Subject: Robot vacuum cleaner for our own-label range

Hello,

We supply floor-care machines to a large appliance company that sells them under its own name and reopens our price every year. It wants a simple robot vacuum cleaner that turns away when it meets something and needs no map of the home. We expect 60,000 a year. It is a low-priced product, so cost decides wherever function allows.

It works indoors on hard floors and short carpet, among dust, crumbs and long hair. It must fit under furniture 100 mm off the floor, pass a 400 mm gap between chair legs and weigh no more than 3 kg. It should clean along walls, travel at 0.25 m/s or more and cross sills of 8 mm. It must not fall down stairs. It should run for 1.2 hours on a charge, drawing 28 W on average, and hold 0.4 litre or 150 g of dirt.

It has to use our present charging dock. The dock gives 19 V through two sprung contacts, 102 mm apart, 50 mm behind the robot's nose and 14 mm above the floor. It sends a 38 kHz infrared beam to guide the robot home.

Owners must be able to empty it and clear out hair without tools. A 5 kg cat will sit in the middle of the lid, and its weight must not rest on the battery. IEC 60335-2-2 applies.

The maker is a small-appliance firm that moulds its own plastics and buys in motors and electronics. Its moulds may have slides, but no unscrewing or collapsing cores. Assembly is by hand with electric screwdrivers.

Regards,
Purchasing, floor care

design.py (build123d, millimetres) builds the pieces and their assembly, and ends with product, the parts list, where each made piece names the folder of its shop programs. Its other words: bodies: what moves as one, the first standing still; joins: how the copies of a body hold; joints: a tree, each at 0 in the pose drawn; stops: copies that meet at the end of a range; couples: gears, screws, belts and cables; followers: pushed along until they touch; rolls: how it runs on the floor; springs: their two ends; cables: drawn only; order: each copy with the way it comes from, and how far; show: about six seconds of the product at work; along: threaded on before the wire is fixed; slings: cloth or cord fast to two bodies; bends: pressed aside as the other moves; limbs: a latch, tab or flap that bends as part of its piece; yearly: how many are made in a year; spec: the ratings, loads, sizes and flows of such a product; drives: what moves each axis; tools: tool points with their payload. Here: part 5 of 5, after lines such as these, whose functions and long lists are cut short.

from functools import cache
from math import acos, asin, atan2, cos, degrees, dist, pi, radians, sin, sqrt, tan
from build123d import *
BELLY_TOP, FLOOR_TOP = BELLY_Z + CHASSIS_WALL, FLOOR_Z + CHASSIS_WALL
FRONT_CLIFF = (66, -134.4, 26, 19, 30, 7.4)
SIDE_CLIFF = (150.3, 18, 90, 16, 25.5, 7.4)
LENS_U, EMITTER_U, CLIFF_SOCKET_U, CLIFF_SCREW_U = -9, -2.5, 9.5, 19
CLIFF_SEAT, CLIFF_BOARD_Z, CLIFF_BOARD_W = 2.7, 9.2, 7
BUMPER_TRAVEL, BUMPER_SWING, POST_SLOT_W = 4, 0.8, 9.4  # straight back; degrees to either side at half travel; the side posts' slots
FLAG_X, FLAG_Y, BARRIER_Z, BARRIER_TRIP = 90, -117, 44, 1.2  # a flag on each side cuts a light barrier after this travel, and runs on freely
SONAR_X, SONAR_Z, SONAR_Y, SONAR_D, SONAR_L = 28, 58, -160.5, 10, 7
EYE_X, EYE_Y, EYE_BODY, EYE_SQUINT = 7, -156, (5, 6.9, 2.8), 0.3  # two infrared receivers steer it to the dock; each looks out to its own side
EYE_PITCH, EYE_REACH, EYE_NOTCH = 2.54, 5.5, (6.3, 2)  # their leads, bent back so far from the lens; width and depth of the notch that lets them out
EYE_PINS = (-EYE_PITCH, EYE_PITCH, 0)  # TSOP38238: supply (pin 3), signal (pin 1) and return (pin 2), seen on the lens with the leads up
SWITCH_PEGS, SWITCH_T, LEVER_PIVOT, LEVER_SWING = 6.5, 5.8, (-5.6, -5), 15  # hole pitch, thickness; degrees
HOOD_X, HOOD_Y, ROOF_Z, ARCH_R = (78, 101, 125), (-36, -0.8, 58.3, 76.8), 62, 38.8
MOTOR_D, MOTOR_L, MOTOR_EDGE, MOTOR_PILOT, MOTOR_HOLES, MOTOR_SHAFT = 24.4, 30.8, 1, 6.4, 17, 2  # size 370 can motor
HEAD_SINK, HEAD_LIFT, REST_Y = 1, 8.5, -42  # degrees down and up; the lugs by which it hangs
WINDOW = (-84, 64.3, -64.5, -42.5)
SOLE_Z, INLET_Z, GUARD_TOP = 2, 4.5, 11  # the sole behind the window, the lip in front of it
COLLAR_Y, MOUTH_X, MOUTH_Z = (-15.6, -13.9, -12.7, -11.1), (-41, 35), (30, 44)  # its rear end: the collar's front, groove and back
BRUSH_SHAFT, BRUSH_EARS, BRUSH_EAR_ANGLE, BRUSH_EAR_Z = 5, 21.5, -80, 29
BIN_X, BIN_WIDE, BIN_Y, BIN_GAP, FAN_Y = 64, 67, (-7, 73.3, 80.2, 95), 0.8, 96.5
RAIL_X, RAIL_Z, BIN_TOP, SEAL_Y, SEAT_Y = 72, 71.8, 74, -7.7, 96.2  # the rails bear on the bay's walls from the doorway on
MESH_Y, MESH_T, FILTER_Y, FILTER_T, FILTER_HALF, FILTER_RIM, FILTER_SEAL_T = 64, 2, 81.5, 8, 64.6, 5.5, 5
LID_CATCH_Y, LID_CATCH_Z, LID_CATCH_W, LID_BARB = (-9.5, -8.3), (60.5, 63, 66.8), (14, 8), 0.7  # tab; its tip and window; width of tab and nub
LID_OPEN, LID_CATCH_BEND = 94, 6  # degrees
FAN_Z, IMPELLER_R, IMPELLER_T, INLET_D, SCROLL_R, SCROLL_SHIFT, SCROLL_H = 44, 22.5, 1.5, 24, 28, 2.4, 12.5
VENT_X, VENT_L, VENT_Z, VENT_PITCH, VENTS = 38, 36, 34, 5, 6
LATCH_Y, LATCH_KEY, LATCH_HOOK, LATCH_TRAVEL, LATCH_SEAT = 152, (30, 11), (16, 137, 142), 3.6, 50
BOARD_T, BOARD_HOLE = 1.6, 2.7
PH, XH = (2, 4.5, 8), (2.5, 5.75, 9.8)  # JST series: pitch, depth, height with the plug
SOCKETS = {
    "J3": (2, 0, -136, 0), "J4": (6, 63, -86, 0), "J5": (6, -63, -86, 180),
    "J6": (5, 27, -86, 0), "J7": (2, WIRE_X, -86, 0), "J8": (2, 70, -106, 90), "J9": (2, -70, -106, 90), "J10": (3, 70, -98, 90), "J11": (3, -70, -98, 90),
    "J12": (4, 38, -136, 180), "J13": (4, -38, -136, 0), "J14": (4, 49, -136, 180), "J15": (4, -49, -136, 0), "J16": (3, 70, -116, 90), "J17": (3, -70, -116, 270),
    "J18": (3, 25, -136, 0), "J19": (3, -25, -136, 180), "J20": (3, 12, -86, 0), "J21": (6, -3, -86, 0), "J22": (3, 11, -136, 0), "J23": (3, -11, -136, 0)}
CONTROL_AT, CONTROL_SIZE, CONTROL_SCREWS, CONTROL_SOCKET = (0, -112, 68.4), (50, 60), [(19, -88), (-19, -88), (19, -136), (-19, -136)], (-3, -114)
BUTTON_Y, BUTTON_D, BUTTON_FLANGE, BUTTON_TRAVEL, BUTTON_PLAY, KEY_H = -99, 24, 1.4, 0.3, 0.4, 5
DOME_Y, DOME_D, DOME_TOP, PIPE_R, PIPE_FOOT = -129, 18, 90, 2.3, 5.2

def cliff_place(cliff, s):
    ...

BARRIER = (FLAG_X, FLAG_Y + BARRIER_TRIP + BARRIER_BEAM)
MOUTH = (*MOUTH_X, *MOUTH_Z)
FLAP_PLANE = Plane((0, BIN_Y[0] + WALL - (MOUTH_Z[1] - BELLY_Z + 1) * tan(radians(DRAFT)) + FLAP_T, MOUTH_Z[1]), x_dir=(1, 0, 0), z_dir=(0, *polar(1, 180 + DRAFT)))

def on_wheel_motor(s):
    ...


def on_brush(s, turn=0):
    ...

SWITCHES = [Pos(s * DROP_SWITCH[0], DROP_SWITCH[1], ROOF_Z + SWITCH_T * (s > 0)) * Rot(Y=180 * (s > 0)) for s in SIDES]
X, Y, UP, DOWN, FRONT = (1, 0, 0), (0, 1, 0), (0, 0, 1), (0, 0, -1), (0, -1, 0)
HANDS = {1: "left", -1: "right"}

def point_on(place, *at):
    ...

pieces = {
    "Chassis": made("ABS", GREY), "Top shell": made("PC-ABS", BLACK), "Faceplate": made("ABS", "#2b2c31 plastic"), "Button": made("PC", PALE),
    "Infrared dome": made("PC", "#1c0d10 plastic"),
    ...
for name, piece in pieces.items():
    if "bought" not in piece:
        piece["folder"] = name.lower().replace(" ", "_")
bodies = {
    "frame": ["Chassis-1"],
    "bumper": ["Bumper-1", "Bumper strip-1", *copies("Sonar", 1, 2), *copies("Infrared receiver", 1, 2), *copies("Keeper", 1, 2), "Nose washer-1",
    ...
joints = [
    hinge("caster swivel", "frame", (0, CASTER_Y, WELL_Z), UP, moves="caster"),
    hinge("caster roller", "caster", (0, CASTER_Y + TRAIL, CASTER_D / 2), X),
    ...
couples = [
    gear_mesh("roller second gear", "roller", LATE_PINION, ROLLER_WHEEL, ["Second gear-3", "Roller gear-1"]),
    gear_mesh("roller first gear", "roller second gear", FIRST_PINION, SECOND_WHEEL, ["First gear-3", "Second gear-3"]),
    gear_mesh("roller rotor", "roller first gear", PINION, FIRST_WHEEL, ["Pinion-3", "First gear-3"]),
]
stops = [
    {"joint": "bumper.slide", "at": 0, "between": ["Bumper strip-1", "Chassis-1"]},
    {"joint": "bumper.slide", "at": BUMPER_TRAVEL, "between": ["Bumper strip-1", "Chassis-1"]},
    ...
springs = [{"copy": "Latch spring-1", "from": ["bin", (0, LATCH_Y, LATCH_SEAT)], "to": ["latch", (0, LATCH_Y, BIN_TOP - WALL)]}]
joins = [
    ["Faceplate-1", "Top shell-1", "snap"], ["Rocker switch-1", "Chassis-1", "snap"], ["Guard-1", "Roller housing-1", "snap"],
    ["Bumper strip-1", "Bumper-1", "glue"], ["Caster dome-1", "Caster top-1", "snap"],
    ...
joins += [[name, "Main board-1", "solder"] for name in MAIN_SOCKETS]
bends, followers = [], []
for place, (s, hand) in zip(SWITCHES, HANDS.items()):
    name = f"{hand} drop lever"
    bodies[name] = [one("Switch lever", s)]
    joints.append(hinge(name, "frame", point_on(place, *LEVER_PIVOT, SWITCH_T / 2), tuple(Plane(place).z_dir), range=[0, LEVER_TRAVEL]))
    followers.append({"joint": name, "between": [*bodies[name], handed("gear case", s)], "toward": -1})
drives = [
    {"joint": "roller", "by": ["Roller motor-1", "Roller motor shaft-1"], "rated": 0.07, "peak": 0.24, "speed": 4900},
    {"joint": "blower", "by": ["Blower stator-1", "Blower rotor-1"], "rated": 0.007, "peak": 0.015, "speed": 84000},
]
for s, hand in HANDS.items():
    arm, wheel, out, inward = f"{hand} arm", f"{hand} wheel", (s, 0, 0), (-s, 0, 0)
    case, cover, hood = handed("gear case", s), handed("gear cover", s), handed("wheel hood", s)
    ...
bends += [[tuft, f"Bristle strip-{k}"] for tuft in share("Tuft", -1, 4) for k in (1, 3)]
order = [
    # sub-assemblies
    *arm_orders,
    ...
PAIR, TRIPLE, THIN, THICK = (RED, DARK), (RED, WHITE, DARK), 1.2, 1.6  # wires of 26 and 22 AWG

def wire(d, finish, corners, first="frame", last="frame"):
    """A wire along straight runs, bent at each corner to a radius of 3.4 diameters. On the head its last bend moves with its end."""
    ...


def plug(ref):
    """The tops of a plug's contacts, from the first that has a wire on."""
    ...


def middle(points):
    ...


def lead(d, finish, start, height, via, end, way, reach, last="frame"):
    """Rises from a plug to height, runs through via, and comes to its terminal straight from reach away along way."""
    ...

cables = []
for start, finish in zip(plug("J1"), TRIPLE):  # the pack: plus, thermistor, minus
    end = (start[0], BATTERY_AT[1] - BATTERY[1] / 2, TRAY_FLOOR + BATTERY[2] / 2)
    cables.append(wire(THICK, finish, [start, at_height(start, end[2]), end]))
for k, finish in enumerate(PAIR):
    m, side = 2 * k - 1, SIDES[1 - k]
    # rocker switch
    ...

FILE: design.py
# the ribbon to the control board is folded twice, so that the shell lifts far enough to reach its plug
RIBBON = [(SOCKETS["J21"][2], 66.2), (-108.5, 66.2), (-108.5, 59.2), (-91, 59.2), (-91, 52.2), (CONTROL_SOCKET[1], 52.2), (CONTROL_SOCKET[1], CONTROL_AT[2] - PH[2])]
cables += [wire(1, "grey plastic", [start, *((start[0], y, z) for y, z in RIBBON)]) for start in plug("J21")]
for s, hand in HANDS.items():
    ref = lambda left: plug(f"J{left + (s < 0)}")
    for k, finish in enumerate((*PAIR, "grey plastic")):  # the motor's two wires, and the encoder's lead of four cores; they clear the lifted head
        start, d, x = (*ref(4)[:2], middle(ref(4)[2:]))[k], (THIN, THIN, 2)[k], 55 + 2.3 * k
        socket = point_on(on_wheel_motor(s), (5, 3, -2)[k], 9.75, -MOTOR_L - 6.4)
        cables.append(lead(d, finish, start, 74, [(s * x, socket[1], 74)], socket, (-s, 0, 0), abs(socket[0]) - x, f"{hand} arm"))
    for k, finish in enumerate(PAIR):  # side brush, drop switch, sonar
        m = 2 * k - 1
        cables += [lead(THIN, finish, ref(8)[k], 66 - 0.7 * m, [], point_on(on_brush(s, s * BRUSH_EAR_ANGLE), -1.5 * m, 11.5, FLOOR_TOP + 37), UP, 7.5 - 0.7 * m),
                   lead(THIN, finish, ref(10)[k], 71, [(s * (128 - m), -47, 71), (s * (128 - m), 18 - 2 * m, ROOF_Z + SWITCH_T / 2)],
                        point_on(SWITCHES[s < 0], -5.1 * k, 5, SWITCH_T / 2), Y, 10.8 - 2 * m),
                   lead(THIN, finish, ref(18)[k], 65, [], (s * (SONAR_X + 2.5 * m), SONAR_Y + SONAR_L + 3, SONAR_Z), Y, 6, "bumper")]
    for k, finish in enumerate(TRIPLE):  # supply, signal and return of the front and the side cliff sensor, the light barrier and the infrared receiver
        m = k - 1
        front, side = (point_on(cliff_place(cliff, s), CLIFF_SOCKET_U + m * PH[0], 0, CLIFF_BOARD_Z + BOARD_T + PH[2]) for cliff in (FRONT_CLIFF, SIDE_CLIFF))
        barrier, rise = (s * BARRIER[0] + m * PH[0], BARRIER[1] + 8, BARRIER_Z + SWITCH_T / 2), 1.4 * m
        cables += [lead(THIN, finish, ref(14)[k], 62 + rise, [], front, UP, 62 + rise - front[2]),
                   lead(THIN, finish, ref(12)[k], 68 + rise, [(s * 95, -115, 66 + rise), (s * 128, -78, 62 + rise), (s * 148, -28, 55 + rise)], side, UP, 17 + rise),
                   lead(THIN, finish, ref(16)[k], 61 + s * rise, [(barrier[0], barrier[1] + 8, 61 + s * rise)], barrier, Y, 8),
                   lead(THIN, finish, ref(22)[k], 66 - 2.5 * abs(m), [], (s * EYE_X + EYE_PINS[k], EYE_Y, SONAR_Z + EYE_REACH), Y, 6.5, "bumper")]

FLAP_OPEN = 60

SWEEP = {"roller": 1080, "left brush": 540, "right brush": 540, "blower": 2160}
product = {
    "name": "Robot vacuum cleaner", "yearly": 60000,
    "pieces": pieces, "bodies": bodies, "joins": joins, "joints": joints, "stops": stops, "couples": couples, "followers": followers, "springs": springs, "bends": bends,
    "slings": [["Duct boot-1", "frame", "head"]], "drives": drives, "cables": cables, "order": order,
    "rolls": {"along": FRONT, "wheels": [["left wheel", "Tyre-1"], ["right wheel", "Tyre-2"], ["caster roller", "Caster roller-1"]]},
    "limbs": [{"name": "flap", "of": "Flap-1", "box": [(MOUTH[0] - 3, -8, MOUTH_Z[0] - 3), (MOUTH[1] + 3, -3, MOUTH_Z[1])], "at": tuple(FLAP_PLANE.origin), "axis": X,
               "range": [0, FLAP_OPEN]},
              {"name": "lid catch", "of": "Bin lid-1", "box": [(-8, LID_CATCH_Y[0] - 1, LID_CATCH_Z[0] - 1), (8, LID_CATCH_Y[1] + 0.3, BIN_TOP - 1)],
               "at": (0, sum(LID_CATCH_Y) / 2, BIN_TOP - 1), "axis": (-1, 0, 0), "range": [0, LID_CATCH_BEND]}],
    "tools": [{"on": "Bin-1", "at": (0, 28, 30), "payload_kg": 0.15}],
    "show": [{"move": {"button": BUTTON_TRAVEL}, "seconds": 0.2}, {"move": {"button": 0, "flap": FLAP_OPEN}, "seconds": 0.2},
             {"move": {"roll": 150, "head": HEAD_LIFT, **SWEEP}, "seconds": 1.2, "steady": True},
             {"move": {"roll": 300, "head": 0, **{joint: 2 * turn for joint, turn in SWEEP.items()}}, "seconds": 1.2, "steady": True},
             {"move": {"bumper.slide": BUMPER_TRAVEL / 2, "bumper.turn": BUMPER_SWING}, "seconds": 0.2},
             {"move": {"roll": 120, "bumper.slide": 0, "bumper.turn": 0, "caster swivel": 180, **{joint: 3.5 * turn for joint, turn in SWEEP.items()}}, "seconds": 1.8,
              "steady": True},
             {"move": {"flap": 0, "latch": LATCH_TRAVEL}, "seconds": 0.3}, {"move": {"bin": 100}, "seconds": 1}],
    "spec": {"size": [350, 330, DOME_TOP], "grams": 2400, "volts": 14.8, "watts": 28, "run_hours": 1.2,
             "flows": [{"of": "air", "bar": 0.01, "in": (0, WINDOW[3] - 1, SOLE_Z + 0.5), "out": (0, MESH_Y - 5, FAN_Z), "open": {"flap": FLAP_OPEN}, "bore": 3},
                       {"of": "air", "bar": 0.01, "in": (0, BIN_Y[3] - 1, FAN_Z), "out": (VENT_X, 159.5, VENT_Z), "bore": 2}]},
}
